## Background
We make assembly tools and sell them through dealers to firms that build electronics and small appliances. Their operators drive small screws all shift with a driver hung over the bench, and every screw has to stop at the set torque. They ask for a hand-held brushless shut-off screwdriver with its own 30 V bench supply.

## Goals
- Torque 0.4 to 1.5 Nm, set by hand on the driver in steps of 0.05 Nm or finer. The driver stops by itself at the set torque.
- Top speed 1,150 rpm, adjustable at the supply down to 800 rpm or lower, in both directions.
- Duty: 1 s running and 3 s rest, with the set torque reached at the end of each run.
- Starts with a finger force under 8 N.
- Driver: at most 300 mm long without bit, plug and hanger, 38 mm across where the fingers close, and 0.65 kg.
- Supply: within 160 mm wide, 150 mm deep and 80 mm high, without plugs.

## Constraints
- 4,000 sets a year. Works cost at most €350, for a dealer price near €900.
- The operator pushes with up to 80 N. The hanger must bear a 50 N tug.
- Bits: 1/4 inch, ISO 1173 form E 6.3, changed without tools.
- Cable: our stock 2.5 m tool cable, five poles of 4 A, M12 × 1 screw plugs.
- Mains 100 to 240 V through an IEC 60320 C14 inlet; output up to 120 W.
- Surfaces that the hand holds must be static-dissipative, and the driver's metal core under 1 ohm to mains earth.
- Dry indoor benches, 10 to 40 °C.
- We turn, mill and assemble in house. Regular suppliers do sheet metal, castings, plastics, extrusions, gears, springs, heat treatment, coatings and circuit boards.

---

## What a screw asks of the motor
A screw asks for its final torque only as the head seats. I therefore size the run for 0.8 Nm and treat 1.5 Nm as a short peak.

A bought slotless motor, 22 by 52 mm, gives 10 mNm an ampere and has 0.5 ohm. At 30 V it turns at 30/0.010 = 3,000 rad/s, or 28,650 rpm, so 1,150 rpm at the bit needs a ratio of 25:1. At 80 % gear efficiency the bit gets 0.2 Nm an ampere: 4 A for 0.8 Nm and 7.5 A for 1.5 Nm. The controller's limit is 10 A.

The supply gives only 4 A, so above 0.8 Nm the controller shortens its pulses and the motor slows. At 1.5 Nm that leaves (120 − 7.5² × 0.5)/0.075 = 1,225 rad/s, or 470 rpm at the bit. The screw is then almost home, but the buyer still has to be asked whether that speed will do.

## Stopping a fast rotor at 0.4 Nm
Cutting the current at a threshold would save a clutch. But the rotor's 9 mm body weighs about 19 g and holds ½ × 1.9 × 10⁻⁷ × 3,000² = 0.9 J. A hard joint that climbs to 0.4 Nm in 30 degrees takes up only 0.1 J, and the rest would overtighten the screw. The rotor has to be let go mechanically.

A clutch on the spindle would work, but its spring and setting would turn with the bit. I let the gears' ring slip instead. It carries about 24/25 of the output torque and stands still until the clutch trips. Three cams on its face then lift three 4 mm balls by 1 mm. The balls press through rollers on a keyed thrust ring, which carries a magnet. A fixed Hall sensor sees it move, and the controller brakes the motor and keeps it off until the operator lets go.

## 25:1 inside a 38 mm grip
One planetary stage of 25:1 needs a ring 24 times its sun: with 12 teeth of module 0.4, that is 115 mm. Two stages of 5:1 fit, with suns of 12, planets of 18 and a ring of 48 teeth. Both stages share one broached ring and the same planet, which also serves the cost aim.

The grip limit sets the module. The ring's tooth roots lie on 20.1 mm, the gear case is 28 mm across, and the shells end at 34.2 mm. Module 0.5 would add 5 mm and break the limit. At 1.5 Nm the second sun's teeth see a contact pressure of about 750 MPa (42 N tangential on each of three planets, 5.8 mm wide), so suns and planets are of case-hardened 16MnCr5.

## Setting the torque by hand
The clutch spring has 2 mm wire, a mean diameter of 17.4 mm and three active coils: 81,500 × 2⁴/(8 × 17.4³ × 3) = 10.3 N/mm. A fluted nut on the nose pushes it through three pins and moves 8.5 mm in 8.5 turns, which gives 27 to 115 N.

The balls meet the R2 crests at arccos(3/4) = 41 degrees, on a radius of 11 mm. Without friction that is only 27 × 0.011 × tan 41° = 0.26 Nm at the low end. With greased friction of 0.08 to 0.1 I estimate 0.36 to 0.39 Nm at the bottom and 1.54 to 1.66 Nm at the top. Six dimples in the nut's floor click over the pins every 60 degrees, so a step is about 0.025 Nm.

## Where push, torque and tug go
The bit stands on the flat floor of its socket. From there the 80 N runs through the spindle's shoulder, the front bearing's inner ring and a spacer into the rear 688 bearing, which sits against a shoulder of the gear case. Ribs of the shells in two cross slots take it on at about 4 MPa.

Two keyways take the torque: 1.5/(2 × 0.0135) = 56 N on each rib, about 5 MPa. They push along the parting, so the torque doesn't prise the shells open.

The driver hangs from a 2 mm spring-wire bail. A 50 N tug bends its crown with 25 N × 15.7 mm/0.785 mm³ = 500 MPa, against a yield strength of about 965 MPa for full-hard 301 stainless.

## Five poles decide where the electronics go
With the motor controller in the supply, the cable would need three phases, the motor's Hall leads, start, reverse, trip and earth. It has five poles. So the controller goes into the driver's head, and the cable carries two plus, two minus and earth. The pairs also suit the small board connectors, which take 3 A a pole against the rail's 4 A.

A switch carrying the motor current would be bulky and wear. The lever only moves a magnet over a Hall sensor. Its spring pushes back with 9 N at 17.5 mm from the pivot, which is 9 × 17.5/58.3 = 2.7 N at the lever's end and 9 × 17.5/22 = 7.2 N at the innermost groove. A spring of 14 N would take 11 N there, 3 N over the limit.

The earth pole's lead runs past the board and the motor to a lug on the motor holder.

## The supply on the bench
A knob sets the flyback converter between 18 and 30 V, and the speed follows. A moulded or cast box would need its own tool and, in plastic, a screen. An extruded 6063 case needs only a cheap die; it brings board slots and screw ports with it and can be earthed. Two 2 mm sheet panels close it. Anodising insulates, so the case has its own earth tabs and the front plate a stud.

## Processes at 4,000 a year
Shells and lever are moulded in dissipative PA6-GF30, with 2.2 mm shell walls and one degree of basic draft. This volume pays for the moulds, and the ribs that hold motor, gear case and sensor come free. Clutch, nut and spindle parts are turned, and hardened where balls, bits or the pins' ends bear on them. Panels are laser-cut and need no tool.

Motor, bearings, balls, rollers, pins, magnets, connectors and mains parts are bought.

## Assembly and service
The gear case is filled from the rear: ring gear, output stage, first stage, thrust washer, then the motor on its holder. This drive, the boards, the socket and the lever lie down in the rear shell, and the board plugs go in from above, except the motor's phase plug, which slides in lengthwise. The front shell closes over them with two screws.

Balls, rollers and thrust ring drop in from the front, followed by barrel and spindle as one unit. The front ring screws on, clamps the barrel and holds the shells' ends shut. Pins, nut and stop ring follow, then the label and the bail. For service, undoing the front ring lays the clutch open down to its balls; the cams come out with the gears, from the rear.

In the supply, the mains lead is plugged before the board slides home. The other plugs go in from the open front.

## Check against the brief
The model that follows still has the wide head and the insulating label and front ring, and can't be released until these are changed. The motor's winding waits for the buyer's answer on speed.
- **Torque range and automatic stop:** to be tested. The estimate covers 0.4 to 1.5 Nm by only 0.01 Nm at the bottom and 0.04 Nm at the top, and the trip torque moves with the grease's friction, so the test has to include 10 and 40 °C. The spring's tolerance must be worked into the estimate before release.
- **Steps:** met, about 0.025 Nm.
- **Speed:** top speed just missed, at 1,146 rpm before friction losses, which are to be tested. The low end is met at 18/30 of that, 690 rpm. Both directions are met. Will the buyer accept this top speed, or should the motor get a slightly faster winding, which gives less torque an ampere?
- **Duty:** to be tested at 40 °C, for warmth in the grip. At the lowest speed setting the rail has 72 W, and the bit falls to about 220 rpm at 1.5 Nm.
- **Start force:** met, at 7.2 N on the innermost groove, 22 mm from the pivot, and less further out. Whether a resting finger starts the driver has to be tested.
- **Driver:** length met at 267 mm with the socket's thread; grip met at 34.2 mm between lever and flare, but missed over the released lever, at about 41 mm. The head must lose a good 3 mm there, and the layout of a narrower controller board has to be worked out. Mass is estimated at 0.54 kg, to be weighed.
- **Supply:** met at 138 by 134 by 72 mm, with knob, switch and feet.
- **80 N push and 50 N tug:** the ribs see up to 5 MPa, against a strength of roughly 100 MPa for conditioned PA6-GF30, and the bail stays below yield; to be tested on moulded shells.
- **Bits, cable and inlet:** met, with a ball lock 9.5 mm from the bit's end under a hand-drawn sleeve, five-pole M12 × 1 sockets at 2 A a supply pole, and a C14 inlet.
- **Mains range and 120 W:** to be tested at 100 V and 40 °C, for heat in the closed case.
- **Static and earth:** missed. The shell grade is dissipative, but the PET label on the head and the front ring's anodising insulate. The label needs a dissipative film and the ring a conductive finish. The 1 ohm is to be tested, since the path crosses screwed joints.
- **Cost:** not costed; parts and working time have to be added up against the €350 before release. The shared planet and ring, the extruded case and the untooled panels serve it.

Two weak spots of my own making stay open: the bit slows at high torque, and the nut turns stiffly at the top setting, where the pins press hardest into the dimples. The torque to turn it has to be worked out and tried by hand; if it is too high, the dimples must be flatter.

design.py (build123d, millimetres) builds the pieces and their assembly, and ends with product, the parts list, where each made piece names the folder of its shop programs. Its other words: bodies: what moves as one, the first standing still; joins: how the copies of a body hold; joints: a tree, each at 0 in the pose drawn; stops: copies that meet at the end of a range; couples: gears, screws, belts and cables; followers: pushed along until they touch; springs: their two ends; cables: drawn only; order: each copy with the way it comes from, and how far; show: about six seconds of the product at work; stands: false if it is held, hung or bolted down; mounted: what a wall, door or bench holds; yearly: how many are made in a year; spec: the ratings, loads, sizes and flows of such a product; drives: what moves each axis; tools: tool points with their payload. Part 1 of 3:

FILE: design.py
"""Inline brushless shut-off screwdriver, 0.4 to 1.5 Nm, with its 30 V bench supply."""

import math
from functools import cache

from build123d import *


# Stations (S_...) run from the face of the rear socket toward the bit. Turned pieces stand on their
# front face, z to the rear; their contours list (diameter, z) or (diameter, z, chamfer), front to rear.
TOOL_TOP, TOOL_LENGTH = 308, 255
LEAD_IN, EDGE = 0.3, 0.5
BASE = (Align.CENTER, Align.CENTER, Align.MIN)
HANG = (Align.CENTER, Align.CENTER, Align.MAX)

# ---- Bearings, 688
BEARING_BORE, BEARING_D, BEARING_W = 8, 16, 5
BEARING_INNER_D, BEARING_OUTER_BORE, SHOULDER_BORE = 10.6, 11, 13.4
# Each bearing has one tight ring: the rear one in an M7 seat, on a journal that slides in; the front one on a k5 journal, floating in H7.
BEARING_SEAT, FLOATING_SEAT, BEARING_FLOAT, SHANK_D = BEARING_D - 0.01, BEARING_D + 0.01, 0.3, BEARING_BORE - 0.02
S_REAR_BEARING, S_FRONT_BEARING = 181, 222
GROOVE_W, RING_WIRE, RING_ARC = 1, 0.8, 345
# The spacer's counterbore drives the snap ring home and keeps it in its groove; both ends are alike.
SPACER_D, SPACER_BORE, SPACER_SINK = 10.4, 8.2, 9
SPACER_L = S_FRONT_BEARING - BEARING_W - S_REAR_BEARING
SPACER_OUTSIDE = [(SPACER_D, 0, 0.2), (SPACER_D, SPACER_L, 0.2)]
SPACER_INSIDE = [(SPACER_SINK, 0), (SPACER_SINK, GROOVE_W), (SPACER_BORE, GROOVE_W), (SPACER_BORE, SPACER_L - GROOVE_W), (SPACER_SINK, SPACER_L - GROOVE_W), (SPACER_SINK, SPACER_L)]

# ---- Two planetary stages in one ring, 5:1 each, filled with 1.5 g of NLGI 2 lithium grease with MoS2
MODULE, PRESSURE_ANGLE, SHIFT, BACKLASH = 0.4, 20, 0.2, 0.03
SUN_TEETH, PLANET_TEETH, RING_TEETH, PLANETS = 12, 18, 48, 3
STAGE = 1 + RING_TEETH / SUN_TEETH
ORBIT = MODULE * (SUN_TEETH + PLANET_TEETH) / 2
PLANET_W, PLANET_BORE, PLANET_PIN_D, PLANET_PIN_L = 6, 3.05, 3, 10
PIN_PRESSED, PIN_GROUND = PLANET_PIN_D - 0.01, PLANET_PIN_D + 0.005  # the reamed hole, and the middle of the pin's m6
CARRIER_D, CARRIER_T, SUN_W, GEAR_GAP = 18.4, 4, 6.5, 0.1
CARRIER_OUTSIDE = [(CARRIER_D, 0, 0.2), (CARRIER_D, CARRIER_T, 0.2)]
WASHER_T, WASHER_BORE, STAGE_WASHER_D, THRUST_WASHER_D = 0.5, 6.4, 18.2, 23.8
TAB_W, TAB_R, TAB_SLOT = 2.3, 13.5, 2.5  # the thrust washer's tab lies in a slot of the case
DRIVE_HEX, DRIVE_PLAY = 6, 0.1
S_OUTPUT_CARRIER = 174.1
HUB_D, HUB_L = 8.9, S_REAR_BEARING - BEARING_W - GEAR_GAP - S_OUTPUT_CARRIER  # the output carrier's hub backs the rear bearing's inner ring
OUTPUT_CARRIER_OUTSIDE = [(HUB_D, -HUB_L), (HUB_D, 0), *CARRIER_OUTSIDE]
S_PLANETS_2 = S_OUTPUT_CARRIER - CARRIER_T - GEAR_GAP
S_STAGE_WASHER = S_PLANETS_2 - PLANET_W - GEAR_GAP
S_SUN_CARRIER = S_STAGE_WASHER - WASHER_T - GEAR_GAP
S_PLANETS_1 = S_SUN_CARRIER - CARRIER_T - GEAR_GAP
S_THRUST_WASHER = 153
PLANET_D = MODULE * (PLANET_TEETH + 2 - 2 * SHIFT)
PINION_D, PINION_W, MOTOR_TIP_D, TIP_FLAT, BOND_GAP = MODULE * (SUN_TEETH + 2 + 2 * SHIFT), 6.2, 2, 0.75, 0.02

# ---- Clutch: three cams on the ring gear lift three balls
# Cams, balls, guides, thrust washer, push pins, the nut's floor and its thread get the gears' grease (friction 0.08 to 0.1).
GEAR_BORE, RING_TIP_D, RING_ROOT_D = 24, 18.6, 20.1
RING_D = GEAR_BORE - 0.06
# The flanks stand at 45 degrees, and the balls run on the rounded crests alone.
CAMS, CAM_H, CAM_LAND, CREST_R, CAM_ANGLE = 3, 1, 2.4, 2, 44
BALL_D, BALL_CIRCLE, BALL_HOLE, BALL_ANGLE, ROLLER_L = 4, 22, 4.1, 60, 4
S_RING_GEAR = 174.4
RING_L = S_RING_GEAR - S_THRUST_WASHER
RING_OUTSIDE = [(RING_D, 0), (RING_D, RING_L, LEAD_IN)]
S_BALL = S_RING_GEAR - CAM_H + BALL_D / 2
S_THRUST_FACE = S_BALL + BALL_D / 2 + ROLLER_L
THRUST_D, THRUST_T, SPIGOT_D, SPIGOT_L, SEAT_BORE = 26, 4, 15, 2, 12
THRUST_OUTSIDE = [(SPIGOT_D, 0, EDGE), (SPIGOT_D, SPIGOT_L), (THRUST_D, SPIGOT_L, 0.2), (THRUST_D, SPIGOT_L + THRUST_T, 0.2)]
THRUST_INSIDE = [(SEAT_BORE, 0, LEAD_IN), (SEAT_BORE, SPIGOT_L + THRUST_T, LEAD_IN)]
# The trip magnet stands on a flat, inside the ring's rim. A pin in the case keys the thrust ring and the barrel.
TRIP_MAGNET_D, TRIP_MAGNET_L, TRIP_HOLE, TRIP_DEPTH, TRIP_FLAT = 2, 3, 2.1, 2.1, 11.8
KEY_PIN_D, KEY_PIN_L, KEY_PIN_DEPTH, KEY_PIN_R, KEY_PIN_ANGLE, THRUST_NOTCH, BARREL_NOTCH = 2, 14, 5, 12, 120, 2.3, 2.1
S_KEY_PIN = S_REAR_BEARING - KEY_PIN_DEPTH + KEY_PIN_L
S_TRIP_MAGNET = S_THRUST_FACE + THRUST_T / 2
SEAT_D, SEAT_T = 23.3, 2
SEAT_OUTSIDE = [(SEAT_D, 0, 0.2), (SEAT_D, SEAT_T, 0.2), (SPIGOT_D, SEAT_T), (SPIGOT_D, SEAT_T + SPIGOT_L, EDGE)]
SEAT_INSIDE = [(SEAT_BORE, 0, LEAD_IN), (SEAT_BORE, SEAT_T + SPIGOT_L, LEAD_IN)]
PUSH_PIN_D, PUSH_PIN_L, PUSH_CIRCLE, PUSH_HOLE, PUSH_PINS = 2.5, 21.8, 20.5, 2.6, 3

# ---- Motor 22 x 52 and its holder
MOTOR_D, MOTOR_L, MOTOR_PILOT_D, MOTOR_PILOT_L = 22, 52, 10, 1.5
MOTOR_CIRCLE, MOTOR_ANGLE, MOTOR_SHAFT_D, MOTOR_SHAFT_L, MOTOR_TIP_L = 17, 30, 3, 17.2, 6.2
# The holder's spigot lies in the gear case's bore. Its three radial screws are unevenly spaced, so it fits one way only.
HOLDER_SPIGOT_D, HOLDER_SPIGOT_L, HOLDER_SCREWS, HOLDER_SCREW_SUNK = GEAR_BORE - 0.02, 6.5, (90, 200, 340), 0.25
CASE_D, HOLDER_L, HOLDER_FLAT, HOLDER_BORE = 28, 11, 12, MOTOR_PILOT_D + 0.02
HOLDER_HOLE, HOLDER_SINK, HOLDER_SINK_DEPTH, LUG_THREAD, LUG_CORE, LUG_DEPTH = 2.4, 4.2, 6, 2, 1.6, 4.8
LUG_Z, LUG_T, LOCK_WASHER_T = 8.9, 0.5, 0.3
S_HOLDER = S_THRUST_WASHER - WASHER_T
S_HOLDER_SCREWS, S_MOTOR = S_HOLDER - HOLDER_SPIGOT_L / 2, S_HOLDER - HOLDER_L
HOLDER_OUTSIDE = [(HOLDER_SPIGOT_D, 0, LEAD_IN), (HOLDER_SPIGOT_D, HOLDER_SPIGOT_L), (CASE_D, HOLDER_SPIGOT_L), (CASE_D, HOLDER_L, LEAD_IN)]
HOLDER_INSIDE = [(HOLDER_BORE, 0, LEAD_IN), (HOLDER_BORE, HOLDER_L, LEAD_IN)]

# ---- Gear case
S_CASE, COLLAR_THREAD, COLLAR_THREAD_L, PITCH, RELIEF_W = 195.5, 30, 5, 1, 1.5
CASE_COLLAR_L, THRUST_BORE, CAM_GAP, BALL_RELIEF_W = 8.5, 26.2, 0.2, 2
CASE_L = S_CASE - S_HOLDER + HOLDER_SPIGOT_L
CASE_WALL_Z, CASE_FLOOR_Z = S_CASE - S_REAR_BEARING, S_CASE - S_RING_GEAR - CAM_GAP
CASE_OUTSIDE = [(COLLAR_THREAD, 0, 0.6), (COLLAR_THREAD, CASE_COLLAR_L, 0.2), (CASE_D, CASE_COLLAR_L), (CASE_D, CASE_L, 0.2)]
CASE_INSIDE = [(THRUST_BORE, 0, LEAD_IN), (THRUST_BORE, CASE_WALL_Z), (BEARING_SEAT, CASE_WALL_Z, LEAD_IN), (BEARING_SEAT, CASE_WALL_Z + BEARING_W),
               (SHOULDER_BORE, CASE_WALL_Z + BEARING_W), (SHOULDER_BORE, CASE_FLOOR_Z), (THRUST_BORE, CASE_FLOOR_Z), (THRUST_BORE, CASE_FLOOR_Z + BALL_RELIEF_W),
               (GEAR_BORE, CASE_FLOOR_Z + BALL_RELIEF_W), (GEAR_BORE, CASE_L, LEAD_IN)]
# A cross slot on each side takes the thrust. A keyway takes the torque, along the parting, so that it doesn't prise the shells apart.
S_KEY, KEY_W, KEY_FLATS, S_KEYWAY, KEYWAY_DEPTH, KEY_PLAY = 178, 2, 25, (156, 171), 1, 0.05
WINDOW_W, WINDOW_TRAVEL = 4, 1

# ---- Clutch barrel with its scale, and the torque nut
S_NOSE, S_BARREL_END, S_BARREL_FLOOR, S_BARREL_TOP = 243, 225, 213, 187
BARREL_D, BARREL_BORE, NOSE_THREAD, NOSE_RELIEF_D, NOSE_BORE, NOSE_BORE_L = 26.5, 23.5, 17, 15.6, 14.3, 5.7
# The pilot centres the barrel in the case, and the front ring clamps its flange on the case's end
BARREL_PILOT_D, BARREL_FLANGE_D, BARREL_FLANGE_T, BARREL_NOTCH_L = THRUST_BORE - 0.02, 28.8, 2, 3.5
BARREL_L, NOSE_L, BARREL_FLANGE_Z = S_NOSE - S_BARREL_TOP, S_NOSE - S_BARREL_END, S_NOSE - S_CASE
STOP_GROOVE_D, STOP_GROOVE_Z, STOP_GROOVE_W, STOP_WIRE = 15.4, 1.5, 1.2, 1
BARREL_SEAT_Z, BARREL_FLOOR_Z = S_NOSE - S_FRONT_BEARING, S_NOSE - S_BARREL_FLOOR
BARREL_OUTSIDE = [(NOSE_THREAD, 0, 0.6), (NOSE_THREAD, STOP_GROOVE_Z), (STOP_GROOVE_D, STOP_GROOVE_Z), (STOP_GROOVE_D, STOP_GROOVE_Z + STOP_GROOVE_W),
                  (NOSE_THREAD, STOP_GROOVE_Z + STOP_GROOVE_W), (NOSE_THREAD, NOSE_L - RELIEF_W), (NOSE_RELIEF_D, NOSE_L - RELIEF_W), (NOSE_RELIEF_D, NOSE_L),
                  (BARREL_D, NOSE_L, EDGE), (BARREL_D, BARREL_FLANGE_Z - BARREL_FLANGE_T), (BARREL_FLANGE_D, BARREL_FLANGE_Z - BARREL_FLANGE_T),
                  (BARREL_FLANGE_D, BARREL_FLANGE_Z), (BARREL_PILOT_D, BARREL_FLANGE_Z), (BARREL_PILOT_D, BARREL_L, LEAD_IN)]
BARREL_INSIDE = [(NOSE_BORE, 0), (NOSE_BORE, NOSE_BORE_L), (SHOULDER_BORE, NOSE_BORE_L), (SHOULDER_BORE, BARREL_SEAT_Z - BEARING_FLOAT), (FLOATING_SEAT, BARREL_SEAT_Z - BEARING_FLOAT),
                 (FLOATING_SEAT, BARREL_FLOOR_Z, LEAD_IN), (BARREL_BORE, BARREL_FLOOR_Z), (BARREL_BORE, BARREL_L, LEAD_IN)]
S_FIRST_TICK, TICKS, TICK_PITCH, TICK_W, TICK_DEPTH, SCALE_ANGLE = 204, 6, 2, 0.4, 0.35, -12
S_NUT, NUT_D, NUT_L, NUT_THREAD_L, NUT_BORE = 238, 29.4, 27, 7, 26.7
NUT_OUTSIDE = [(NUT_D, 0, 1), (NUT_D, NUT_L, 0.2)]
NUT_INSIDE = [(NOSE_THREAD, 0), (NOSE_THREAD, NUT_THREAD_L), (NUT_BORE, NUT_THREAD_L), (NUT_BORE, NUT_L, 0.2)]
FLUTES, FLUTE_MOUTH, FLUTE_FLOOR, FLUTE_DEPTH = 60, 0.6, 0.35, 0.32
DIMPLES, DIMPLE_D, DIMPLE_ANGLE = 6, 1.6, 140  # detents for the push pins
DIMPLE_DEPTH = DIMPLE_D / 2 / math.tan(math.radians(DIMPLE_ANGLE / 2))
S_NUT_FLOOR = S_NUT - NUT_THREAD_L
S_PIN_TIP = S_NUT_FLOOR + DIMPLE_DEPTH - PUSH_PIN_D / 2 * (1 / math.sin(math.radians(DIMPLE_ANGLE / 2)) - 1)
S_SEAT = S_PIN_TIP - PUSH_PIN_L
NUT_IN, NUT_OUT = S_NUT_FLOOR - S_BARREL_END, S_NOSE - STOP_GROOVE_Z - STOP_WIRE - S_NUT
# 10.3 N/mm: 27 N with the nut out and 115 N with it in. Greased, the clutch then trips at 0.36 to 0.39 and at 1.54 to 1.66 Nm.
CLUTCH_SPRING = {"wire": 2, "outer": 19.4, "active_coils": 3, "free_length": 27.1, "fitted_length": S_SEAT - SEAT_T - S_THRUST_FACE - THRUST_T}

# ---- Front ring: a union nut that seats on the barrel's flange, clear of the shells' end. Its socket holds the shells shut.
S_SHELL_END, S_FRONT_RING = 187, 200
FRONT_RING_D, FRONT_RING_BAND, FRONT_RING_NOSE_D = 38.6, 2.5, 31
SHELL_SPIGOT_D, SHELL_SPIGOT_L, FRONT_RING_SOCKET, SHELL_END_GAP, COLLAR_BORE, UNION_RELIEF_D = 35, 3.5, 35.1, 0.1, COLLAR_THREAD + 0.1, COLLAR_THREAD + 0.2
FRONT_RING_L = S_FRONT_RING - S_SHELL_END - SHELL_END_GAP
UNION_LIP_T, UNION_THREAD_Z, UNION_SOCKET_Z = S_FRONT_RING - S_CASE - BARREL_FLANGE_T, S_FRONT_RING - S_CASE, S_FRONT_RING - S_SHELL_END - SHELL_SPIGOT_L - EDGE
FRONT_RING_OUTSIDE = [(FRONT_RING_NOSE_D, 0, 0.8), (FRONT_RING_D, FRONT_RING_L - FRONT_RING_BAND), (FRONT_RING_D, FRONT_RING_L, LEAD_IN)]
FRONT_RING_INSIDE = [(NUT_BORE, 0), (NUT_BORE, UNION_LIP_T), (UNION_RELIEF_D, UNION_LIP_T), (UNION_RELIEF_D, UNION_THREAD_Z), (COLLAR_THREAD, UNION_THREAD_Z),
                     (COLLAR_THREAD, UNION_SOCKET_Z), (FRONT_RING_SOCKET, UNION_SOCKET_Z), (FRONT_RING_SOCKET, FRONT_RING_L, EDGE)]

# ---- Spindle and quick-change chuck for 1/4 inch bits, ISO 1173 form E 6.3
BIT_HEX, BIT_L, BIT_HEX_L, BIT_GROOVE_D, BIT_GROOVE_AT, BIT_SHANK_D = 6.35, 50, 25, 4.7, 9.5, 3.5
SOCKET_HEX, SOCKET_DEPTH, SOCKET_PILOT = 6.42, 19, 6.5
HEX_DEPTH, CHIP_RELIEF_D = 11.5, 7.5  # the relief behind the hexagon guides the bit's corners, and its flat floor takes the push
CHUCK_BALL_D, CHUCK_BALL_HOLE, CHUCK_BALL_R = 3, 3.1, 3.95
CHUCK_BALL_Z = SOCKET_DEPTH - BIT_GROOVE_AT
SLEEVE_D, SLEEVE_L, SLEEVE_TRAVEL = 14, 14.2, 3.2
SLEEVE_MOUTH, SLEEVE_GUIDE, SLEEVE_RELIEF, SLEEVE_LAND = 11.2, 10, 12.7, 11
SLEEVE_MOUTH_L, SLEEVE_RELIEF_Z, SLEEVE_LAND_Z = 2, 4.2, 8.7
SLEEVE_RINGS, SLEEVE_RING_W, SLEEVE_RING_D = (1.1, 2.3, 3.5), 0.5, 13.5
SLEEVE_OUTSIDE = [(SLEEVE_D, 0, LEAD_IN), (SLEEVE_D, SLEEVE_L, 0.2)]
SLEEVE_INSIDE = [(SLEEVE_MOUTH, 0), (SLEEVE_MOUTH, SLEEVE_MOUTH_L), (SLEEVE_GUIDE, SLEEVE_MOUTH_L), (SLEEVE_GUIDE, SLEEVE_RELIEF_Z), (SLEEVE_RELIEF, SLEEVE_RELIEF_Z),
                 (SLEEVE_RELIEF, SLEEVE_LAND_Z), (SLEEVE_LAND, SLEEVE_LAND_Z), (SLEEVE_LAND, SLEEVE_L)]
SLIDE_PLAY, NOSE_GROOVE_D, REAR_GROOVE_D = 0.1, 9.1, 7.2
COLLAR_D, COLLAR_Z, COLLAR_T, NECK_D = 13, 23.5, 1.5, 10
SPINDLE_NOSE_D, SPINDLE_CHUCK_D = SLEEVE_GUIDE - SLIDE_PLAY, SLEEVE_LAND - SLIDE_PLAY
JOURNAL_Z, REAR_GROOVE_Z = TOOL_LENGTH - S_FRONT_BEARING, TOOL_LENGTH - S_FRONT_BEARING + BEARING_W
DRIVE_Z = TOOL_LENGTH - S_OUTPUT_CARRIER - HUB_L
SPINDLE_L = DRIVE_Z + HUB_L + CARRIER_T - 0.2
SPINDLE_OUTSIDE = [(SPINDLE_NOSE_D, 0, LEAD_IN), (SPINDLE_NOSE_D, SLEEVE_MOUTH_L - GROOVE_W), (NOSE_GROOVE_D, SLEEVE_MOUTH_L - GROOVE_W), (NOSE_GROOVE_D, SLEEVE_MOUTH_L),
                   (SPINDLE_NOSE_D, SLEEVE_MOUTH_L), (SPINDLE_NOSE_D, SLEEVE_RELIEF_Z + SLEEVE_TRAVEL), (SPINDLE_CHUCK_D, SLEEVE_RELIEF_Z + SLEEVE_TRAVEL),
                   (SPINDLE_CHUCK_D, COLLAR_Z), (COLLAR_D, COLLAR_Z), (COLLAR_D, COLLAR_Z + COLLAR_T), (NECK_D, COLLAR_Z + COLLAR_T, 0.6), (NECK_D, JOURNAL_Z),
                   (BEARING_BORE, JOURNAL_Z), (BEARING_BORE, REAR_GROOVE_Z), (REAR_GROOVE_D, REAR_GROOVE_Z), (REAR_GROOVE_D, REAR_GROOVE_Z + GROOVE_W),
                   (SHANK_D, REAR_GROOVE_Z + GROOVE_W), (SHANK_D, SPINDLE_L, 0.8)]
SPINDLE_INSIDE = [(SOCKET_PILOT, 0, EDGE), (SOCKET_PILOT, HEX_DEPTH), (CHIP_RELIEF_D, HEX_DEPTH), (CHIP_RELIEF_D, SOCKET_DEPTH), (0, SOCKET_DEPTH), (0, SPINDLE_L)]
CHUCK_SPRING = {"wire": 0.7, "outer": 12.7, "active_coils": 3, "free_length": 19, "fitted_length": COLLAR_Z - SLEEVE_L}

# ---- Half shells. They lie on their parting face: x across, y = -station, z toward the label.
WALL, DRAFT, RIB_T = 2.2, 1, 1.5
# station, width to the lever's side, width to the slider's side, half depth, fullness (2 is round)
SKIN = [(1, 20.4, 19.3, 18.5, 2.1), (22, 20.5, 19.7, 18.5, 2.1), (34, 20.1, 19.6, 17.4, 2.7), (46, 19.2, 18.9, 17.3, 2.7), (61, 19, 19.7, 17.3, 2.7),
        (76, 19, 19.7, 17.3, 2.7), (82, 19, 19.2, 17.2, 2.5), (94, 19.3, 17.1, 17.1, 2), (100, 19.2, 17.1, 17.1, 2), (112, 17.1, 17.1, 17.1, 2),
        (169, 17.1, 17.1, 17.1, 2), (178, 18.1, 18.1, 18.1, 2), (184, 19.7, 19.7, 19.7, 2), (190, 19.1, 19.1, 19.1, 2)]
SKIN_STEP, S_SHOULDER, SHOULDER_R = 3, 4, 2
SOCKET_X, S_CROWN, CROWN_D, CROWN_TOP_D, SOCKET_HOLE, NUT_ROOM_D = 2.5, 1.2, 27, 21.4, 12.2, 18.4
S_BAIL, BAIL_HOLE, EAR_W, EAR_H, FACET_Z, FACET_SLOPE = 7.5, 2.5, 19, 13, 16.8, 12
S_LABEL, LABEL_W, LABEL_L, LABEL_R, LABEL_T, LABEL_Z = 56, 18, 38, 1.5, 0.2, 16.5
GRIP_R, CHEVRON_R, CHEVRON_DEPTH, CHEVRON_PITCH, S_LAST_CHEVRON = 17, 2, 0.7, 5.45, 173
CHEVRON_X, CHEVRON_RISE, CHEVRONS = (1.3, 13.6), 12.3, {-1: 10, 1: 13}
S_WINDOW, WINDOW_Z, PARTITION_X, PARTITION_T = (35, 98.5), 6.5, -13.8, 2
S_SLIDER, SLIDER_L, SLIDER_W, SLIDER_TRAVEL, SLIDER_TIP_X, SLIDER_PLAY = 48.3, 4, 3, 2, 20.8, 0.4
SCREWS = [(11.7, -24), (-6.5, -72)]  # from the back, through the driver board
BOSS_D, BOSS_PILOT, WELL_D, WELL_BOSS_D, SCREW_HOLE, PEG_D, WELL_FLOOR = 4.8, 1.8, 4.6, 7.6, 2.4, 4.2, 2
S_MOTOR_RIB, S_CASE_RIB, CRADLE_X, LEAD_WAY = 106, 151, (2, 8), 3
LIPS = [(-1, 114, 168), (1, 96, 168), (1, 63, 75), (1, 9, 30), (-1, 9, 26)]  # side, from, to
LIP_T, LIP_H, LIP_PLAY = 0.9, 1.2, 0.1

# ---- Lever: x along it from the pivot, z outward
PIVOT_X, S_PIVOT, PIVOT_PIN_D, PIVOT_PIN_L, PIVOT_BOSS_D, LEVER_SWING = -16, 39.5, 2, 16, 5.2, 5
LEVER_TAIL, LEVER_L, LEVER_W, LEVER_WALL, LEVER_R, LEVER_EYE = 4, 58.3, 12.5, 1.5, 1.2, 2.15
LEVER_FOOT_Z, LEVER_ROOT_Z, LEVER_TIP_Z = -2.15, 3.8, 1.6
LEVER_GROOVES, LEVER_GROOVE_PITCH, LEVER_GROOVE_AT = 11, 3.3, 22
LEVER_SPRING_AT, LEVER_SEAT_Z, LEVER_PEG_D, SPRING_RECESS = 17.5, 1.4, 4.6, 0.7
START_MAGNET_AT, START_MAGNET_D, START_MAGNET_L, MAGNET_BOSS_D, MAGNET_FACE_Z = 26, 4, 2, 6.4, -1.1
# Two catches reach through the partition and stop the released lever behind it; the tail stays clear
CATCH_AT, CATCH_W, CATCH_T, CATCH_NOSE, CATCH_Z, CATCH_SLOT, TAIL_RELIEF = 44, 5.6, 1.5, 1.6, -4.1, (80, 87), 3
# 5.3 N released and 9 N pressed: 1.6 N move the lever's tip, and the controller starts the motor at 4 of its 5 degrees
LEVER_SPRING = {"wire": 0.6, "outer": 6.6, "active_coils": 2.5, "free_length": 7.65, "fitted_length": 5.5}

# ---- Bail, snap hook and M12 x 1 five-pole connectors
BAIL_WIRE, BAIL_H, BAIL_END_Y, BAIL_END_L, BAIL_BEND_R, BAIL_TAPER, BAIL_LEAN = 2, 55, 13, 3, 3, 14, 8.4
HOOK_WIRE, HOOK_R, HOOK_L, HOOK_LEAN = 3, (4, 6), 26, 6
M12, FLANGE_D, SOCKET_NECK_L, SOCKET_TAIL_L, SOCKET_NUT_FLATS, SOCKET_NUT_T = 12, 21, 12, 8, 15, 2.5
SOCKET_FLATS = 10.5  # on its tail
PLUG_Z, PLUG_D, PLUG_L, BOOT_D, BOOT_L, CABLE_D = 5.8, 13.6, 26, 10, 15.7, 5.5
KNURL_Z, KNURL_L, KNURL_D, KNURL_DEPTH, KNURL_TEETH, KNURL_ROWS = 10.4, 8, 14, 0.3, 24, 7

# ---- Boards in the tool
BOARD_T, DRIVER_Z, DRIVER_X, S_DRIVER = 1.6, -3.6, (-11, 15), (20, 77)
DRIVER_NOTCH_X, S_DRIVER_NOTCH = -2.5, 71  # clears the phase plug
SENSOR_W, SENSOR_L, SENSOR_T, SENSOR_X, SENSOR_GRIP = 9, 6, 0.8, 15.35, 0.8
S_SENSOR = S_TRIP_MAGNET
# Start and trip are sensed by linear Hall sensors whose threshold the controller learns at the final test.
# The lever takes its sensor from 6 to 14 mT. The trip sensor stands this far behind its magnet, on the field's flank, and goes from 27 to 11 mT as the balls lift.
TRIP_SETBACK = 1
# reference: x, y and turn on top of the driver board, and the mated connector's length, width and height
DRIVER_PLUGS = {"J1": (2.5, -24.5, 0, 12.4, 5.8, 9.8), "J2": (2.5, -65, 0, 12.6, 17.6, 4.6), "J3": (11.8, -34, -90, 7, 3.6, 6.3), "J4": (12.05, -60, -90, 5, 3.6, 6.3)}
SLIDE_SWITCH, SWITCH_TABS, SWITCH_TAB_HOLE, PLUG_PEG_D, S_PLUG_PEG = (4.4, 8.6, 4), 8.2, 1.5, 3, 61.4
SWITCH_AT = (DRIVER_X[1] - SLIDE_SWITCH[0] / 2, -S_SLIDER - SLIDER_TRAVEL / 2)

# ---- Supply. Case and panels: x to the right, y up from the middle, z toward the viewer.
SUPPLY_AT, SUPPLY_TURN = (-153, 32), 21
BOX_W, BOX_H, BOX_D, PANEL_T, FOOT_D, FOOT_H, FOOT_INSET = 138, 67, 118, 2, 12, 5, 7
BOX_L, BOX_WALL, BOX_SIDE, BOX_R = BOX_D - 2 * PANEL_T, 2, 2.7, 1
TOP_LINES, LINE_W, LINE_DEPTH = (-44, -14, 14, 44), 0.8, 0.3
SIDE_GROOVES = [(30, 1, 0.8), (19, 7, 1), (10.5, 0.8, 0.3)]  # height from the middle, width, depth
PORT_INSET, PORT_CORE, PORT_SLIT, PORT_BLOCK, CASE_THREAD, PORT_DEPTH = 3, 2.05, 1, 5.7, 2.5, 8
PORTS = [(x * (BOX_W / 2 - PORT_INSET), y * (BOX_H / 2 - PORT_INSET)) for y in (-1, 1) for x in (-1, 0, 1)]
CASE_SCREW_HEAD, CASE_SCREW_L, CASE_SCREW_HOLE = 4.7, 8, 2.7
POWER_Y, RAIL_W, RAIL_T, SLOT_PLAY = -23, 2, 1.7, 0.35
FASCIA_W, FASCIA_H, FASCIA_T = 126, 56, 0.6
OUTLET_AT, LAMP_AT, KNOB_AT = (-33, -14.5), (-6, -20), (48.5, -14.5)
LAMP_HOLE, POT_BUSH, POT_HOLE, POT_SHAFT, KNOB_D, KNOB_H, KNOB_GAP, KNOB_SWEEP = 3.2, 7, 7.2, 6, 14.5, 9.5, 0.6, 270
DIAL_TICKS, DIAL_ROOT_R, DIAL_TICK_L, DIAL_TICK_W = 21, 8.2, (3.3, 1.8), 0.3  # long and short ticks by turns
INLET_AT, INLET_CUT, INLET_FLANGE, INLET_SCREWS, INLET_DEPTH = (-38, 8), (27.5, 31.5), (44, 35), 36, 18  # IEC 60320 C14 with fuse drawer
INLET_FLANGE_T, INLET_HOLE, CUT_R = 3, 3.2, 0.3
ROCKER_AT, ROCKER_CUT, EARTH_AT, EARTH_HOLE = (-3, 8), (12.9, 19.2), (22, 22), 4.5
POWER_W, POWER_L, POWER_NOTCH = 132, 113.6, (120, 15)
SHEET_W, SHEET_L, SHEET_R, SHEET_T, SHEET_Y = 131, 100, 2, 0.5, 6.5
# The anodised front plate is earthed by a flush clinch stud, and the case by twin push-on tabs just inside its mouth
STUD_D, STUD_L, PLATE_STUD_AT, CASE_STUD_X, CASE_STUD_INSET = 3, 10, (24, 8), 28, 7
BLADE_W, BLADE_T, BLADE_H, BLADE_GRIP, BLADE_PITCH, RECEPTACLE_L = 6.3, 0.8, 12, 7.5, 13, 16
BLADE_HOLE, BLADE_HOLE_AT = 1.65, 4
POT_TAB_X, POT_TAB_HOLE = -7.3, 3.2  # keeps the potentiometer from turning
TRANSFORMER_AT, TRANSFORMER, TRANSFORMER_ROWS = (32, 0), (35, 35, 25), 25.4
BOBBIN_PINS, BOBBIN_PITCH, BOBBIN_HOLE, VH_PITCH, VH_HOLE = 7, 5.08, 1.6, 7.92, 1.7
SINK_W, SINK_H, SINK_BASE, FINS, FIN_T, FIN_L = 30, 30, 5.5, 6, 1.6, 8
SINKS = [(46, 36, 0), (30, -27, 180)]  # x, y, turn on the power board
SINK_THREAD, SINK_FEET, SINK_FOOT_DEPTH, SINK_HOLE_Z, TAB_T, BOARD_HOLE = 3, 22.8, 8, 18, 1.3, 3.2
SINK_SCREWS = [(x + way * SINK_FEET / 2, y + back * SINK_BASE / 2) for (x, y, turn), back in zip(SINKS, (1, -1)) for way in (-1, 1)]
# The mains plug goes in from above before the board slides home; the others go in from the open front, at the notch
XH_PINS_Y, XH_DEPTH, XH_H, XH_PITCH = POWER_NOTCH[1] - POWER_L / 2 + 9.2, 13.8, 6.1, 2.5
XH_Y = XH_PINS_Y + 2.3 - XH_DEPTH / 2
POWER_PLUGS = {"J1": (-54, 14, 11.8, 8.5, 16.5), "J2": (-52, XH_Y, 12.4, XH_DEPTH, XH_H), "J3": (-18, XH_Y, 7.4, XH_DEPTH, XH_H), "J4": (4, XH_Y, 9.9, XH_DEPTH, XH_H)}


# ======== Shapes that several pieces use

def contours(outside, inside):
    """The outside and the bore of a turned piece, with their chamfers drawn out."""
    ring, halves = outside + inside[::-1], ([], [])
    for k, (d, z, *chamfer) in enumerate(ring):
        half = halves[k >= len(outside)]
        if not chamfer:
            half.append((d, z))
            continue
        for d2, z2, *_ in (ring[k - 1], ring[(k + 1) % len(ring)]):
            share = chamfer[0] / math.hypot((d2 - d) / 2, z2 - z)
            half.append((d + (d2 - d) * share, z + (z2 - z) * share))
    return halves[0], halves[1][::-1]


def half_section(outside, inside=None):
    """The sketch that a turned piece is revolved from; without a bore it is solid."""
    outside, inside = contours(outside, inside or [(0, outside[0][1]), (0, outside[-1][1])])
    with BuildSketch(Plane.XZ) as section:
        Polygon(*[(d / 2, z) for d, z in outside + inside[::-1]], align=None)
    return section.sketch


def polar(radius, angle):
    return radius * math.cos(math.radians(angle)), radius * math.sin(math.radians(angle))


def tooth_points(teeth, shift, root_d, tip_d, thinner):
    """One involute flank from root to tip, as (radius, degrees from the tooth's middle)."""
    alpha, pitch_r = math.radians(PRESSURE_ANGLE), MODULE * teeth / 2
    base_r = pitch_r * math.cos(alpha)
    half = (MODULE * (math.pi / 2 + 2 * shift * math.tan(alpha)) - thinner) / (2 * pitch_r) + math.tan(alpha) - alpha
    start = max(root_d / 2, base_r)
    radii = [start, (start + tip_d / 2) / 2, tip_d / 2]
    flank = [(r, math.degrees(half - math.tan(math.acos(base_r / r)) + math.acos(base_r / r))) for r in radii]
    return [(root_d / 2, flank[0][1])] * (root_d / 2 < base_r) + flank


def toothed(teeth, flank, first=0):
    """The outline of a gear whose first tooth stands at that angle."""
    with BuildSketch() as outline:
        with BuildLine():
            for k in range(teeth):
                middle = first + k * 360 / teeth
                up, down = ([polar(r, middle + way * a) for r, a in flank] for way in (-1, 1))
                for side in (up, down):
                    ThreePointArc(*side[-3:])
                    if len(side) > 3:
                        Line(*side[:2])
                Line(up[-1], down[-1])
                Line(down[0], polar(flank[0][0], middle + 360 / teeth - flank[0][1]))
        make_face()
    return outline.sketch


def gear(teeth, shift, first=0):
    root_d, tip_d = MODULE * (teeth - 2.5 + 2 * shift), MODULE * (teeth + 2 + 2 * shift)
    return toothed(teeth, tooth_points(teeth, shift, root_d, tip_d, BACKLASH), first)


RING_GAP = tooth_points(RING_TEETH, -SHIFT, RING_TIP_D, RING_ROOT_D, -BACKLASH)


def coil(spring):
    """A compression spring as the room that it takes when fitted."""
    with BuildPart() as part:
        Cylinder(spring["outer"] / 2, spring["fitted_length"], align=BASE)
        Cylinder(spring["outer"] / 2 - spring["wire"], spring["fitted_length"], align=BASE, mode=Mode.SUBTRACT)
    return part.part


def disc(diameter, bore, thickness):
    with BuildPart() as part:
        with BuildSketch():
            Circle(diameter / 2)
            Circle(bore / 2, mode=Mode.SUBTRACT)
        extrude(amount=thickness)
    return part.part


def snap_ring(groove_d, wire=RING_WIRE):
    """An open ring of round wire, as it sits in its groove."""
    with BuildPart() as part:
        with BuildSketch(Plane.XZ):
            with Locations(((groove_d + wire) / 2, 0)):
                Circle(wire / 2)
        revolve(axis=Axis.Z, revolution_arc=RING_ARC)
    return part.part


def pin(diameter, length, chamfer_size):
    with BuildPart() as part:
        Cylinder(diameter / 2, length, align=BASE)
        chamfer(part.edges().filter_by(GeomType.CIRCLE), chamfer_size)
    return part.part


# ======== Half shells and lever

def skin_at(station):
    """Left and right width, half depth and fullness at a station, on a curve that never overshoots the rows."""
    k = max(i for i, row in enumerate(SKIN[:-1]) if row[0] <= station)
    rate = lambda i, c: (SKIN[i + 1][c] - SKIN[i][c]) / (SKIN[i + 1][0] - SKIN[i][0])

    def slope(i, c):
        before, after = rate(max(i - 1, 0), c), rate(min(i, len(SKIN) - 2), c)
        return 2 * before * after / (before + after) if before * after > 0 else 0

    step = SKIN[k + 1][0] - SKIN[k][0]
    t = (station - SKIN[k][0]) / step
    return [(1 + 2 * t) * (1 - t) ** 2 * SKIN[k][c] + t * t * (3 - 2 * t) * SKIN[k + 1][c] + step * t * (1 - t) * ((1 - t) * slope(k, c) - t * slope(k + 1, c)) for c in range(1, 5)]


@cache
def skin(wall=0):
    """The half handle, or with a wall the room inside it."""
    sections = []
    for station in range(SKIN[0][0], SKIN[-1][0] + 1, SKIN_STEP):
        left, right, depth, full = skin_at(station)
        points = []
        for angle in range(-15, 196, 15):
            c, s = polar(1, angle)
            width = (right if c > 0 else left) - wall
            r = (abs(c / width) ** full + abs(s / (depth - wall)) ** full) ** (-1 / full)
            points.append((r * c * (1 - math.tan(math.radians(DRAFT)) * r * s / width), -station, r * s))
        sections.append(Wire([Edge.make_spline(points, parameters=list(range(len(points)))), Edge.make_line(points[-1], points[0])]))
    with BuildPart() as part:
        add(Solid.make_loft(sections))
        split(bisect_by=Plane.XY)
    return part.part


def across(station, way):
    """A plane across the handle with draft; it keeps what lies toward the bit (way 1) or the socket (-1)."""
    return Plane((0, -station, 0), z_dir=(0, -way, -math.tan(math.radians(DRAFT * 0.6))))


def facet(inset=0):
    """The slanted face that the bail enters."""
    return Plane((0, -S_BAIL, FACET_Z - inset), z_dir=(0, -math.tan(math.radians(FACET_SLOPE)), -1))


def lengthwise(station, x=0):
    """A plane on the handle's axis whose z points to the bit."""
    return Plane((x, -station, 0), x_dir=(0, 0, -1), z_dir=(0, -1, 0))


def rib(x0, x1, s0, s1, z=0, height=22, draft=DRAFT * 0.6):
    """A block along the pull that widens from its tip at z; with a negative draft it narrows."""
    with BuildPart() as part:
        with BuildSketch(Plane.XY.offset(z)):
            with Locations(((x0 + x1) / 2, -(s0 + s1) / 2)):
                Rectangle(abs(x1 - x0), s1 - s0)
        extrude(amount=height, taper=-draft)
    return part.part


def post(at, diameter, z, height=22, draft=DRAFT * 0.6):
    """A round boss or core pin that widens from its tip at z; with a negative draft it narrows."""
    with BuildPart() as part:
        with Locations((*at, z)):
            Cone(diameter / 2, diameter / 2 + height * math.tan(math.radians(draft)), height, align=BASE)
    return part.part


def ear(inset=0):
    """The oval ridge that carries the bail's facet."""
    with BuildPart() as part:
        for z, less in ((0, inset), (FACET_Z + WALL, inset + 0.3)):
            with BuildSketch(Plane.XY.offset(z)):
                with Locations((0, -S_BAIL)):
                    Ellipse(EAR_W / 2 - less, EAR_H / 2 - less)
        loft()
    return part.part


@cache
def chevron(hand):
    """The steel of one grip groove; it runs out of the skin at both ends."""
    points = []
    for share, depth in ((0, -0.15), (0.1, 0.65), (0.25, 1), (0.5, 1), (0.75, 1), (0.9, 0.65), (1, -0.15)):
        angle = math.asin((CHEVRON_X[0] + share * (CHEVRON_X[1] - CHEVRON_X[0])) / GRIP_R)
        r = GRIP_R + CHEVRON_R - CHEVRON_DEPTH * depth + 0.1
        points.append((hand * r * math.sin(angle), share * CHEVRON_RISE - S_LAST_CHEVRON, r * math.cos(angle)))
    way = Edge.make_spline(points)
    with BuildPart() as part:
        for k in range(len(points)):
            at, along = way @ (k / (len(points) - 1)), way % (k / (len(points) - 1))
            outward = Vector(at.X, 0, at.Z)
            with BuildSketch(Plane(at, x_dir=along.cross(outward).cross(along), z_dir=along)):
                Circle(CHEVRON_R)
        loft()
    return part.part


@cache
def shell_form():
    """The outer form that both halves share."""
    with BuildPart() as ends:
        with Locations(lengthwise(S_SHELL_END - 1)):
            Cylinder(SHELL_SPIGOT_D / 2, SHELL_SPIGOT_L + 1.5, align=BASE)
        with Locations(lengthwise(S_CROWN - 0.2, SOCKET_X)):
            Cone(CROWN_TOP_D / 2 - 0.2, CROWN_D / 2 + 0.4, S_SHOULDER - S_CROWN + 0.6, align=BASE)
        add(ear())
        for plane in (Plane.XY, across(S_CROWN, 1), across(S_SHELL_END + SHELL_SPIGOT_L, -1)):
            split(bisect_by=plane)
    with BuildPart() as part:
        add(skin())
        split(bisect_by=across(S_SHOULDER, 1))
        fillet(part.faces().sort_by(Axis.Y)[-1].edges().sort_by(SortBy.LENGTH)[-1], SHOULDER_R)
        split(bisect_by=across(S_SHELL_END, -1))
        add(ends.part)
        split(bisect_by=facet())
        add([chevron(hand).moved(Pos(0, k * CHEVRON_PITCH)) for hand, count in CHEVRONS.items() for k in range(count)], mode=Mode.SUBTRACT)
    return part.part


@cache
def shell_outside(front):
    """What the cavity's steel forms: the front has the label's land, the rear the screw wells."""
    with BuildPart() as part:
        add(shell_form())
        if front:
            with BuildSketch(Plane.XY.offset(LABEL_Z)):
                with Locations((0, -S_LABEL)):
                    RectangleRounded(LABEL_W + 0.6, LABEL_L + 0.6, LABEL_R + 0.3)
            extrude(amount=2, mode=Mode.SUBTRACT)
        else:
            add([post(at, WELL_D, WELL_FLOOR - DRIVER_Z) for at in SCREWS], mode=Mode.SUBTRACT)
    return part.part


def lip(hand, start, end, play):
    """The plan of a length of lip on the inner half of the rim; with play, of its rebate."""
    stations = [start - play, *range(start + SKIN_STEP, end, SKIN_STEP), end + play]
    inner = [(hand * (skin_at(s)[hand > 0] - WALL + (-0.5 if play else LIP_PLAY)), -s) for s in stations]
    outer = [(hand * (skin_at(s)[hand > 0] - WALL + LIP_PLAY + LIP_T + play), -s) for s in stations]
    with BuildSketch() as plan:
        Polygon(*(inner + outer[::-1])[::hand], align=None)
    return plan.sketch


@cache
def shell_room(front):
    """The room inside a half, less its ribs and bosses."""
    with BuildPart() as top:
        add(ear(WALL))
        with Locations(lengthwise(S_CROWN + WALL - 0.2, SOCKET_X)):
            Cylinder(NUT_ROOM_D / 2, S_SHOULDER, align=BASE)
        for plane in (Plane.XY, across(S_CROWN + WALL, 1)):
            split(bisect_by=plane)
    with BuildPart() as cradles:
        for hand in (-1, 1):
            add(rib(hand * CRADLE_X[0], hand * CRADLE_X[1], S_MOTOR_RIB, S_MOTOR_RIB + RIB_T))
        add(rib(-GRIP_R, GRIP_R, S_CASE_RIB, S_CASE_RIB + RIB_T, LEAD_WAY))
        for station, diameter in ((S_MOTOR_RIB, MOTOR_D), (S_CASE_RIB, CASE_D)):
            with Locations(lengthwise(station)):
                Cylinder(diameter / 2 + LIP_PLAY, 4 * RIB_T, mode=Mode.SUBTRACT)
    with BuildPart() as part:
        add(skin(WALL))
        split(bisect_by=across(S_SHOULDER + WALL, 1))
        add(top.part)
        for plane in (facet(WALL), across(S_SHELL_END - WALL * 0.6, -1)):
            split(bisect_by=plane)
        ribs = [cradles.part, rib(-GRIP_R, GRIP_R, S_KEY - KEY_W / 2 + LIP_PLAY, S_KEY + KEY_W / 2 - LIP_PLAY, KEY_FLATS / 2 + LEAD_IN),
                rib(KEY_PLAY - KEY_W / 2, KEY_W / 2 - KEY_PLAY, S_KEYWAY[0] + KEY_W / 2, S_KEYWAY[1] - KEY_W / 2, CASE_D / 2 - KEYWAY_DEPTH + LIP_PLAY),
                rib(PARTITION_X, PARTITION_X + PARTITION_T - 0.2, S_WINDOW[0] - WALL, S_WINDOW[1] + WALL),
                post((PIVOT_X, -S_PIVOT), PIVOT_BOSS_D, WINDOW_Z),
                rib(SENSOR_X - 1, SENSOR_X + 3, S_SENSOR - SENSOR_L / 2 - 1, S_SHELL_END, SENSOR_W / 2 - SENSOR_GRIP)]
        ribs += [post(at, BOSS_D, 0) if front else post(at, WELL_BOSS_D, -DRIVER_Z) for at in SCREWS]
        for solid in ribs:
            add(solid, mode=Mode.SUBTRACT)
    return part.part


@cache
def shell_openings(front):
    """Windows, seats and blind holes that are open to the parting."""
    with BuildPart() as part:
        with Locations(lengthwise(0, SOCKET_X)):
            Cylinder(SOCKET_HOLE / 2, S_SHOULDER + 1, align=BASE)
        # a flat in each half keeps the socket from turning with the plug's collar
        split(bisect_by=Plane.XY.offset(SOCKET_FLATS / 2 + LIP_PLAY), keep=Keep.BOTTOM)
        with Locations(lengthwise(S_SHELL_END - WALL)):
            Cylinder(COLLAR_BORE / 2, SHELL_SPIGOT_L + WALL + 1, align=BASE)
        with Locations(Plane((PARTITION_X + SPRING_RECESS, -S_PIVOT - LEVER_SPRING_AT, 0), z_dir=(-1, 0, 0))):
            Cylinder(LEVER_SPRING["outer"] / 2 + 0.2, 1, align=BASE)
        add(rib(-24, PARTITION_X - 0.5, *S_WINDOW, 0, WINDOW_Z, -DRAFT * 0.6))
        add(rib(PARTITION_X - 1, PARTITION_X + PARTITION_T + 0.5, *CATCH_SLOT, 0, WINDOW_Z, -DRAFT * 0.6))
        add(rib(DRIVER_X[1], 24, S_SLIDER - SLIDER_L / 2 - SLIDER_PLAY, S_SLIDER + SLIDER_L / 2 + SLIDER_TRAVEL + SLIDER_PLAY, 0, SLIDER_W / 2 + SLIDER_PLAY, -DRAFT))
        add(rib(SENSOR_X - LIP_PLAY, SENSOR_X + SENSOR_T + LIP_PLAY, S_SENSOR - SENSOR_L / 2 - LIP_PLAY, S_SENSOR + SENSOR_L / 2 + LIP_PLAY, 0, SENSOR_W / 2 + LIP_PLAY, -DRAFT * 0.6))
        add(rib(SENSOR_X - 2, SENSOR_X, S_SENSOR, S_SENSOR + SENSOR_L / 2 + LIP_PLAY, 0, SENSOR_W / 2 - SENSOR_GRIP, -DRAFT * 0.6))
        with Locations((PIVOT_X, -S_PIVOT)):
            Cylinder(PIVOT_PIN_D / 2 + 0.03, PIVOT_PIN_L / 2 + LIP_PLAY, align=BASE)
        with Locations((0, -S_BAIL, FACET_Z)):
            Cylinder(BAIL_HOLE / 2, 4 * WALL)
        if front:
            for length in LIPS:
                extrude(lip(*length, LIP_PLAY), LIP_H + LIP_PLAY, dir=(0, 0, 1))
            add([post(at, BOSS_PILOT, 0, LABEL_Z - 2 * WALL, -DRAFT / 2) for at in SCREWS])
        split(bisect_by=Plane.XY)
    return part.part


@cache
def shell_standing(front):
    """What stands out of the room or past the parting: screw bosses in front; board pegs and the lip at the rear."""
    with BuildPart() as part:
        if front:
            with Locations(*SCREWS):
                Cylinder(BOSS_D / 2, -DRIVER_Z - BOARD_T, align=HANG)
                Cylinder(BOSS_PILOT / 2, -DRIVER_Z - BOARD_T, align=HANG, mode=Mode.SUBTRACT)
        else:
            with Locations(*[(*at, -DRIVER_Z) for at in SCREWS]):
                Cylinder(PEG_D / 2, BOARD_T - 0.2, align=HANG)
            for length in LIPS:
                extrude(lip(*length, 0), LIP_H, dir=(0, 0, -1))
    return part.part


@cache
def screw_holes():
    with BuildPart() as part:
        with Locations(*[(*at, -DRIVER_Z) for at in SCREWS]):
            Cylinder(SCREW_HOLE / 2, 2 * WELL_FLOOR + 1)
    return part.part


def make_front_shell():
    with BuildPart() as part:
        add(shell_outside(True))
        add(shell_room(True), mode=Mode.SUBTRACT)
        add(shell_openings(True), mode=Mode.SUBTRACT)
        add(shell_standing(True))
    return part.part


def make_rear_shell():
    """Its outside mirrors the front's"""
    with BuildPart() as part:
        add(shell_outside(False))
        add(shell_room(False), mode=Mode.SUBTRACT)
        add(shell_openings(False), mode=Mode.SUBTRACT)
        add(shell_standing(False))
        add(screw_holes(), mode=Mode.SUBTRACT)
        mirror(about=Plane.XY, mode=Mode.REPLACE)
    return part.part


def lever_top(inset=0):
    return Plane((0, 0, LEVER_ROOT_Z - inset), x_dir=(LEVER_L, 0, LEVER_TIP_Z - LEVER_ROOT_Z), z_dir=(LEVER_ROOT_Z - LEVER_TIP_Z, 0, LEVER_L))


def lever_block(inset):
    with BuildPart() as part:
        with BuildSketch(Plane.XY.offset(LEVER_FOOT_Z)):
            with Locations(((LEVER_L - LEVER_TAIL) / 2, 0)):
                RectangleRounded(LEVER_L + LEVER_TAIL - 2 * inset, LEVER_W - 2 * inset, 2.2 - inset)
        extrude(amount=8, taper=DRAFT)
        split(bisect_by=lever_top(inset), keep=Keep.BOTTOM)
    return part.part


def lever_outside():
    with BuildPart() as part:
        add(lever_block(0))
        fillet(part.faces().sort_by(Axis.Z)[-1].edges(), LEVER_R)
        with Locations(lever_top()):
            with Locations(*[(LEVER_GROOVE_AT + k * LEVER_GROOVE_PITCH, 0, 0.7) for k in range(LEVER_GROOVES)]):
                Cylinder(1, LEVER_W, rotation=(90, 0, 0), mode=Mode.SUBTRACT)
    return part.part

def lever_room():
    """The hollow under the lever, less the spring's seat and peg and the magnet's boss."""
    with BuildPart() as part:
        add(lever_block(LEVER_WALL))
        with Locations((LEVER_SPRING_AT, 0, LEVER_SEAT_Z)):
            Cylinder(LEVER_SPRING["outer"] / 2 + 0.5, 2, align=BASE, mode=Mode.SUBTRACT)
            Cone(LEVER_PEG_D / 2 - 0.3, LEVER_PEG_D / 2, 1.2, align=HANG, mode=Mode.SUBTRACT)
            Cylinder(LEVER_PEG_D / 2 - 1, 1.2, align=HANG)
        with Locations((START_MAGNET_AT, 0, MAGNET_FACE_Z)):
            Cylinder(MAGNET_BOSS_D / 2, 4, align=BASE, mode=Mode.SUBTRACT)
            Cylinder((START_MAGNET_D + LIP_PLAY) / 2, START_MAGNET_L, align=BASE)
    return part.part


def lever_tail_slope():
    """The tail's slope clears the partition while the lever is released."""
    with BuildPart() as part:
        with Locations(Pos(0, 0, LEVER_FOOT_Z) * Rot(0, LEVER_SWING + TAIL_RELIEF, 0)):
            Box(2 * LEVER_TAIL, 2 * LEVER_W, 2, align=(Align.MAX, Align.CENTER, Align.MAX))
    return part.part


def catch_face(z=0):
    """The back of the partition as the released lever sees it."""
    return Plane(Rot(0, LEVER_SWING, 0) * Pos(0, 0, CATCH_Z + z))


def catch_blocks(inner_y, outer_y, width, floor):
    """A drafted block under each side of the lever, down to a plane."""
    with BuildPart() as part:
        with BuildSketch(Plane.XY.offset(LEVER_FOOT_Z)):
            with Locations(*[(CATCH_AT, way * (inner_y + outer_y) / 2) for way in (-1, 1)]):
                Rectangle(width, outer_y - inner_y)
        extrude(amount=-10, taper=DRAFT)
        split(bisect_by=floor)
    return part.part


def catch_steel():
    """The tongues of the cavity that form the catches' noses."""
    return catch_blocks(LEVER_W / 2, LEVER_W / 2 + 2 * CATCH_NOSE, CATCH_W + 2, catch_face())


def lever_catches():
    with BuildPart() as part:
        add(catch_blocks(LEVER_W / 2 - LEVER_WALL, LEVER_W / 2 + CATCH_NOSE, CATCH_W, catch_face(-CATCH_T)))
        add(catch_steel(), mode=Mode.SUBTRACT)
    return part.part


def make_lever():
    with BuildPart() as part:
        add(lever_outside())
        add(lever_room(), mode=Mode.SUBTRACT)
        add(lever_tail_slope(), mode=Mode.SUBTRACT)
        add(lever_catches())
        Cylinder(LEVER_EYE / 2, 2 * LEVER_W, rotation=(90, 0, 0), mode=Mode.SUBTRACT)
    return part.part


def make_lever_spring():
    return coil(LEVER_SPRING)


def make_label():
    with BuildPart() as part:
        with BuildSketch():
            RectangleRounded(LABEL_W, LABEL_L, LABEL_R)
        extrude(amount=LABEL_T)
    return part.part


def bail_sizes():
    """The radius of the bail's crown and the length of each leg."""
    sin, cos = math.sin(math.radians(BAIL_TAPER)), math.cos(math.radians(BAIL_TAPER))
    y, z = BAIL_END_Y + BAIL_END_L + BAIL_BEND_R * cos, BAIL_BEND_R * (1 + sin)
    crown = (y * cos - (BAIL_H - z) * sin) / (1 - sin)
    return crown, (y - crown * cos) / sin


def make_bail():
    crown, leg = bail_sizes()
    with BuildPart() as part:
        with BuildLine(Plane.YZ):
            end = Line((BAIL_END_Y, 0), (BAIL_END_Y + BAIL_END_L, 0))
            heel = JernArc(end @ 1, (1, 0), BAIL_BEND_R, 90 + BAIL_TAPER)
            rise = PolarLine(heel @ 1, leg, 90 + BAIL_TAPER)
            top = JernArc(rise @ 1, rise % 1, crown, 180 - 2 * BAIL_TAPER)
            fall = PolarLine(top @ 1, leg, 270 - BAIL_TAPER)
            toe = JernArc(fall @ 1, fall % 1, BAIL_BEND_R, 90 + BAIL_TAPER)
            Line(toe @ 1, (-BAIL_END_Y, 0))
        with BuildSketch(Plane.XZ.offset(-BAIL_END_Y)):
            Circle(BAIL_WIRE / 2)
        sweep()
    return part.part


# ======== Gearbox

def radial(radius, angle, z):
    """A plane on a round piece's side, whose z points outward."""
    return Plane((*polar(radius, angle), z), x_dir=(0, 0, 1), z_dir=(*polar(1, angle), 0))


def key_notch(width, angle):
    """The plan of a notch for the key pin, open outward."""
    with BuildSketch() as plan:
        with Locations(Rot(0, 0, angle) * Pos(KEY_PIN_R + KEY_PIN_D / 2, 0)):
            SlotCenterToCenter(KEY_PIN_D, width)
    return plan.sketch


def make_gear_case():
    with BuildPart() as part:
        revolve(half_section(CASE_OUTSIDE, CASE_INSIDE), Axis.Z)
        with Locations((0, 0, CASE_WALL_Z)):
            with PolarLocations(BALL_CIRCLE / 2, CAMS, BALL_ANGLE):
                Cylinder(BALL_HOLE / 2, CASE_FLOOR_Z - CASE_WALL_Z, align=BASE, mode=Mode.SUBTRACT)
            with Locations(polar(KEY_PIN_R, KEY_PIN_ANGLE)):
                Cylinder(KEY_PIN_D / 2, KEY_PIN_DEPTH, align=BASE, mode=Mode.SUBTRACT)
        # cross slots and keyways take the shells' ribs
        with Locations(*[(0, way * (KEY_FLATS / 2 + 2), S_CASE - S_KEY) for way in (-1, 1)]):
            Box(CASE_D, 4, KEY_W, mode=Mode.SUBTRACT)
        with BuildSketch(*[radial(CASE_D / 2, angle, S_CASE - sum(S_KEYWAY) / 2) for angle in (90, 270)]):
            SlotOverall(S_KEYWAY[1] - S_KEYWAY[0], KEY_W)
        extrude(amount=-KEYWAY_DEPTH, mode=Mode.SUBTRACT)
        # slot for the thrust washer's tab
        with BuildSketch(radial(CASE_D / 2, 270, CASE_L)):
            SlotCenterToCenter(2 * (HOLDER_SPIGOT_L + WASHER_T), TAB_SLOT)
        extrude(amount=-3, mode=Mode.SUBTRACT)
        # window for the trip magnet's field
        with BuildSketch(radial(CASE_D / 2, 0, S_CASE - S_TRIP_MAGNET - WINDOW_TRAVEL / 2)):
            SlotCenterToCenter(WINDOW_TRAVEL, WINDOW_W)
        extrude(amount=-1.5, mode=Mode.SUBTRACT)
        with Locations(*[radial(CASE_D / 2, angle, S_CASE - S_HOLDER_SCREWS) for angle in HOLDER_SCREWS]):
            CounterSinkHole(CASE_SCREW_HOLE / 2, CASE_SCREW_HEAD / 2 + HOLDER_SCREW_SUNK, 3, 90)
    return part.part


def make_motor_holder():
    with BuildPart() as part:
        revolve(half_section(HOLDER_OUTSIDE, HOLDER_INSIDE), Axis.Z)
        with PolarLocations(MOTOR_CIRCLE / 2, 3, MOTOR_ANGLE):
            Cylinder(HOLDER_HOLE / 2, HOLDER_L, align=BASE, mode=Mode.SUBTRACT)
            Cylinder(HOLDER_SINK / 2, HOLDER_SINK_DEPTH, align=BASE, mode=Mode.SUBTRACT)
        with Locations(*[radial(HOLDER_SPIGOT_D / 2, angle, HOLDER_SPIGOT_L / 2) for angle in HOLDER_SCREWS]):
            Cylinder(CASE_THREAD / 2, CASE_SCREW_L, align=HANG, mode=Mode.SUBTRACT)
        # flat and thread for the earth lug
        with Locations((0, HOLDER_FLAT + 2, HOLDER_SPIGOT_L)):
            Box(CASE_D, 4, HOLDER_L, align=BASE, mode=Mode.SUBTRACT)
        with Locations(radial(HOLDER_FLAT, 90, LUG_Z)):
            Cylinder(LUG_THREAD / 2, LUG_DEPTH, align=HANG, mode=Mode.SUBTRACT)
            Cylinder(LUG_CORE / 2, HOLDER_FLAT - 4, align=HANG, mode=Mode.SUBTRACT)
    return part.part


def flatted(gap):
    """The section of the motor shaft's tip; with a gap, of the pinion's bore."""
    with BuildSketch() as section:
        Circle(MOTOR_TIP_D / 2 + gap)
        split(bisect_by=Plane.YZ.offset(TIP_FLAT + gap), keep=Keep.BOTTOM)
    return section.sketch


def make_motor_pinion():
    with BuildPart() as part:
        extrude(gear(SUN_TEETH, SHIFT), PINION_W, dir=(0, 0, 1))
        extrude(flatted(BOND_GAP), PINION_W, dir=(0, 0, 1), mode=Mode.SUBTRACT)
    return part.part


def make_planet():
    with BuildPart() as part:
        extrude(gear(PLANET_TEETH, -SHIFT, 180 / PLANET_TEETH), PLANET_W, dir=(0, 0, 1))
        Cylinder(PLANET_BORE / 2, PLANET_W, align=BASE, mode=Mode.SUBTRACT)
    return part.part
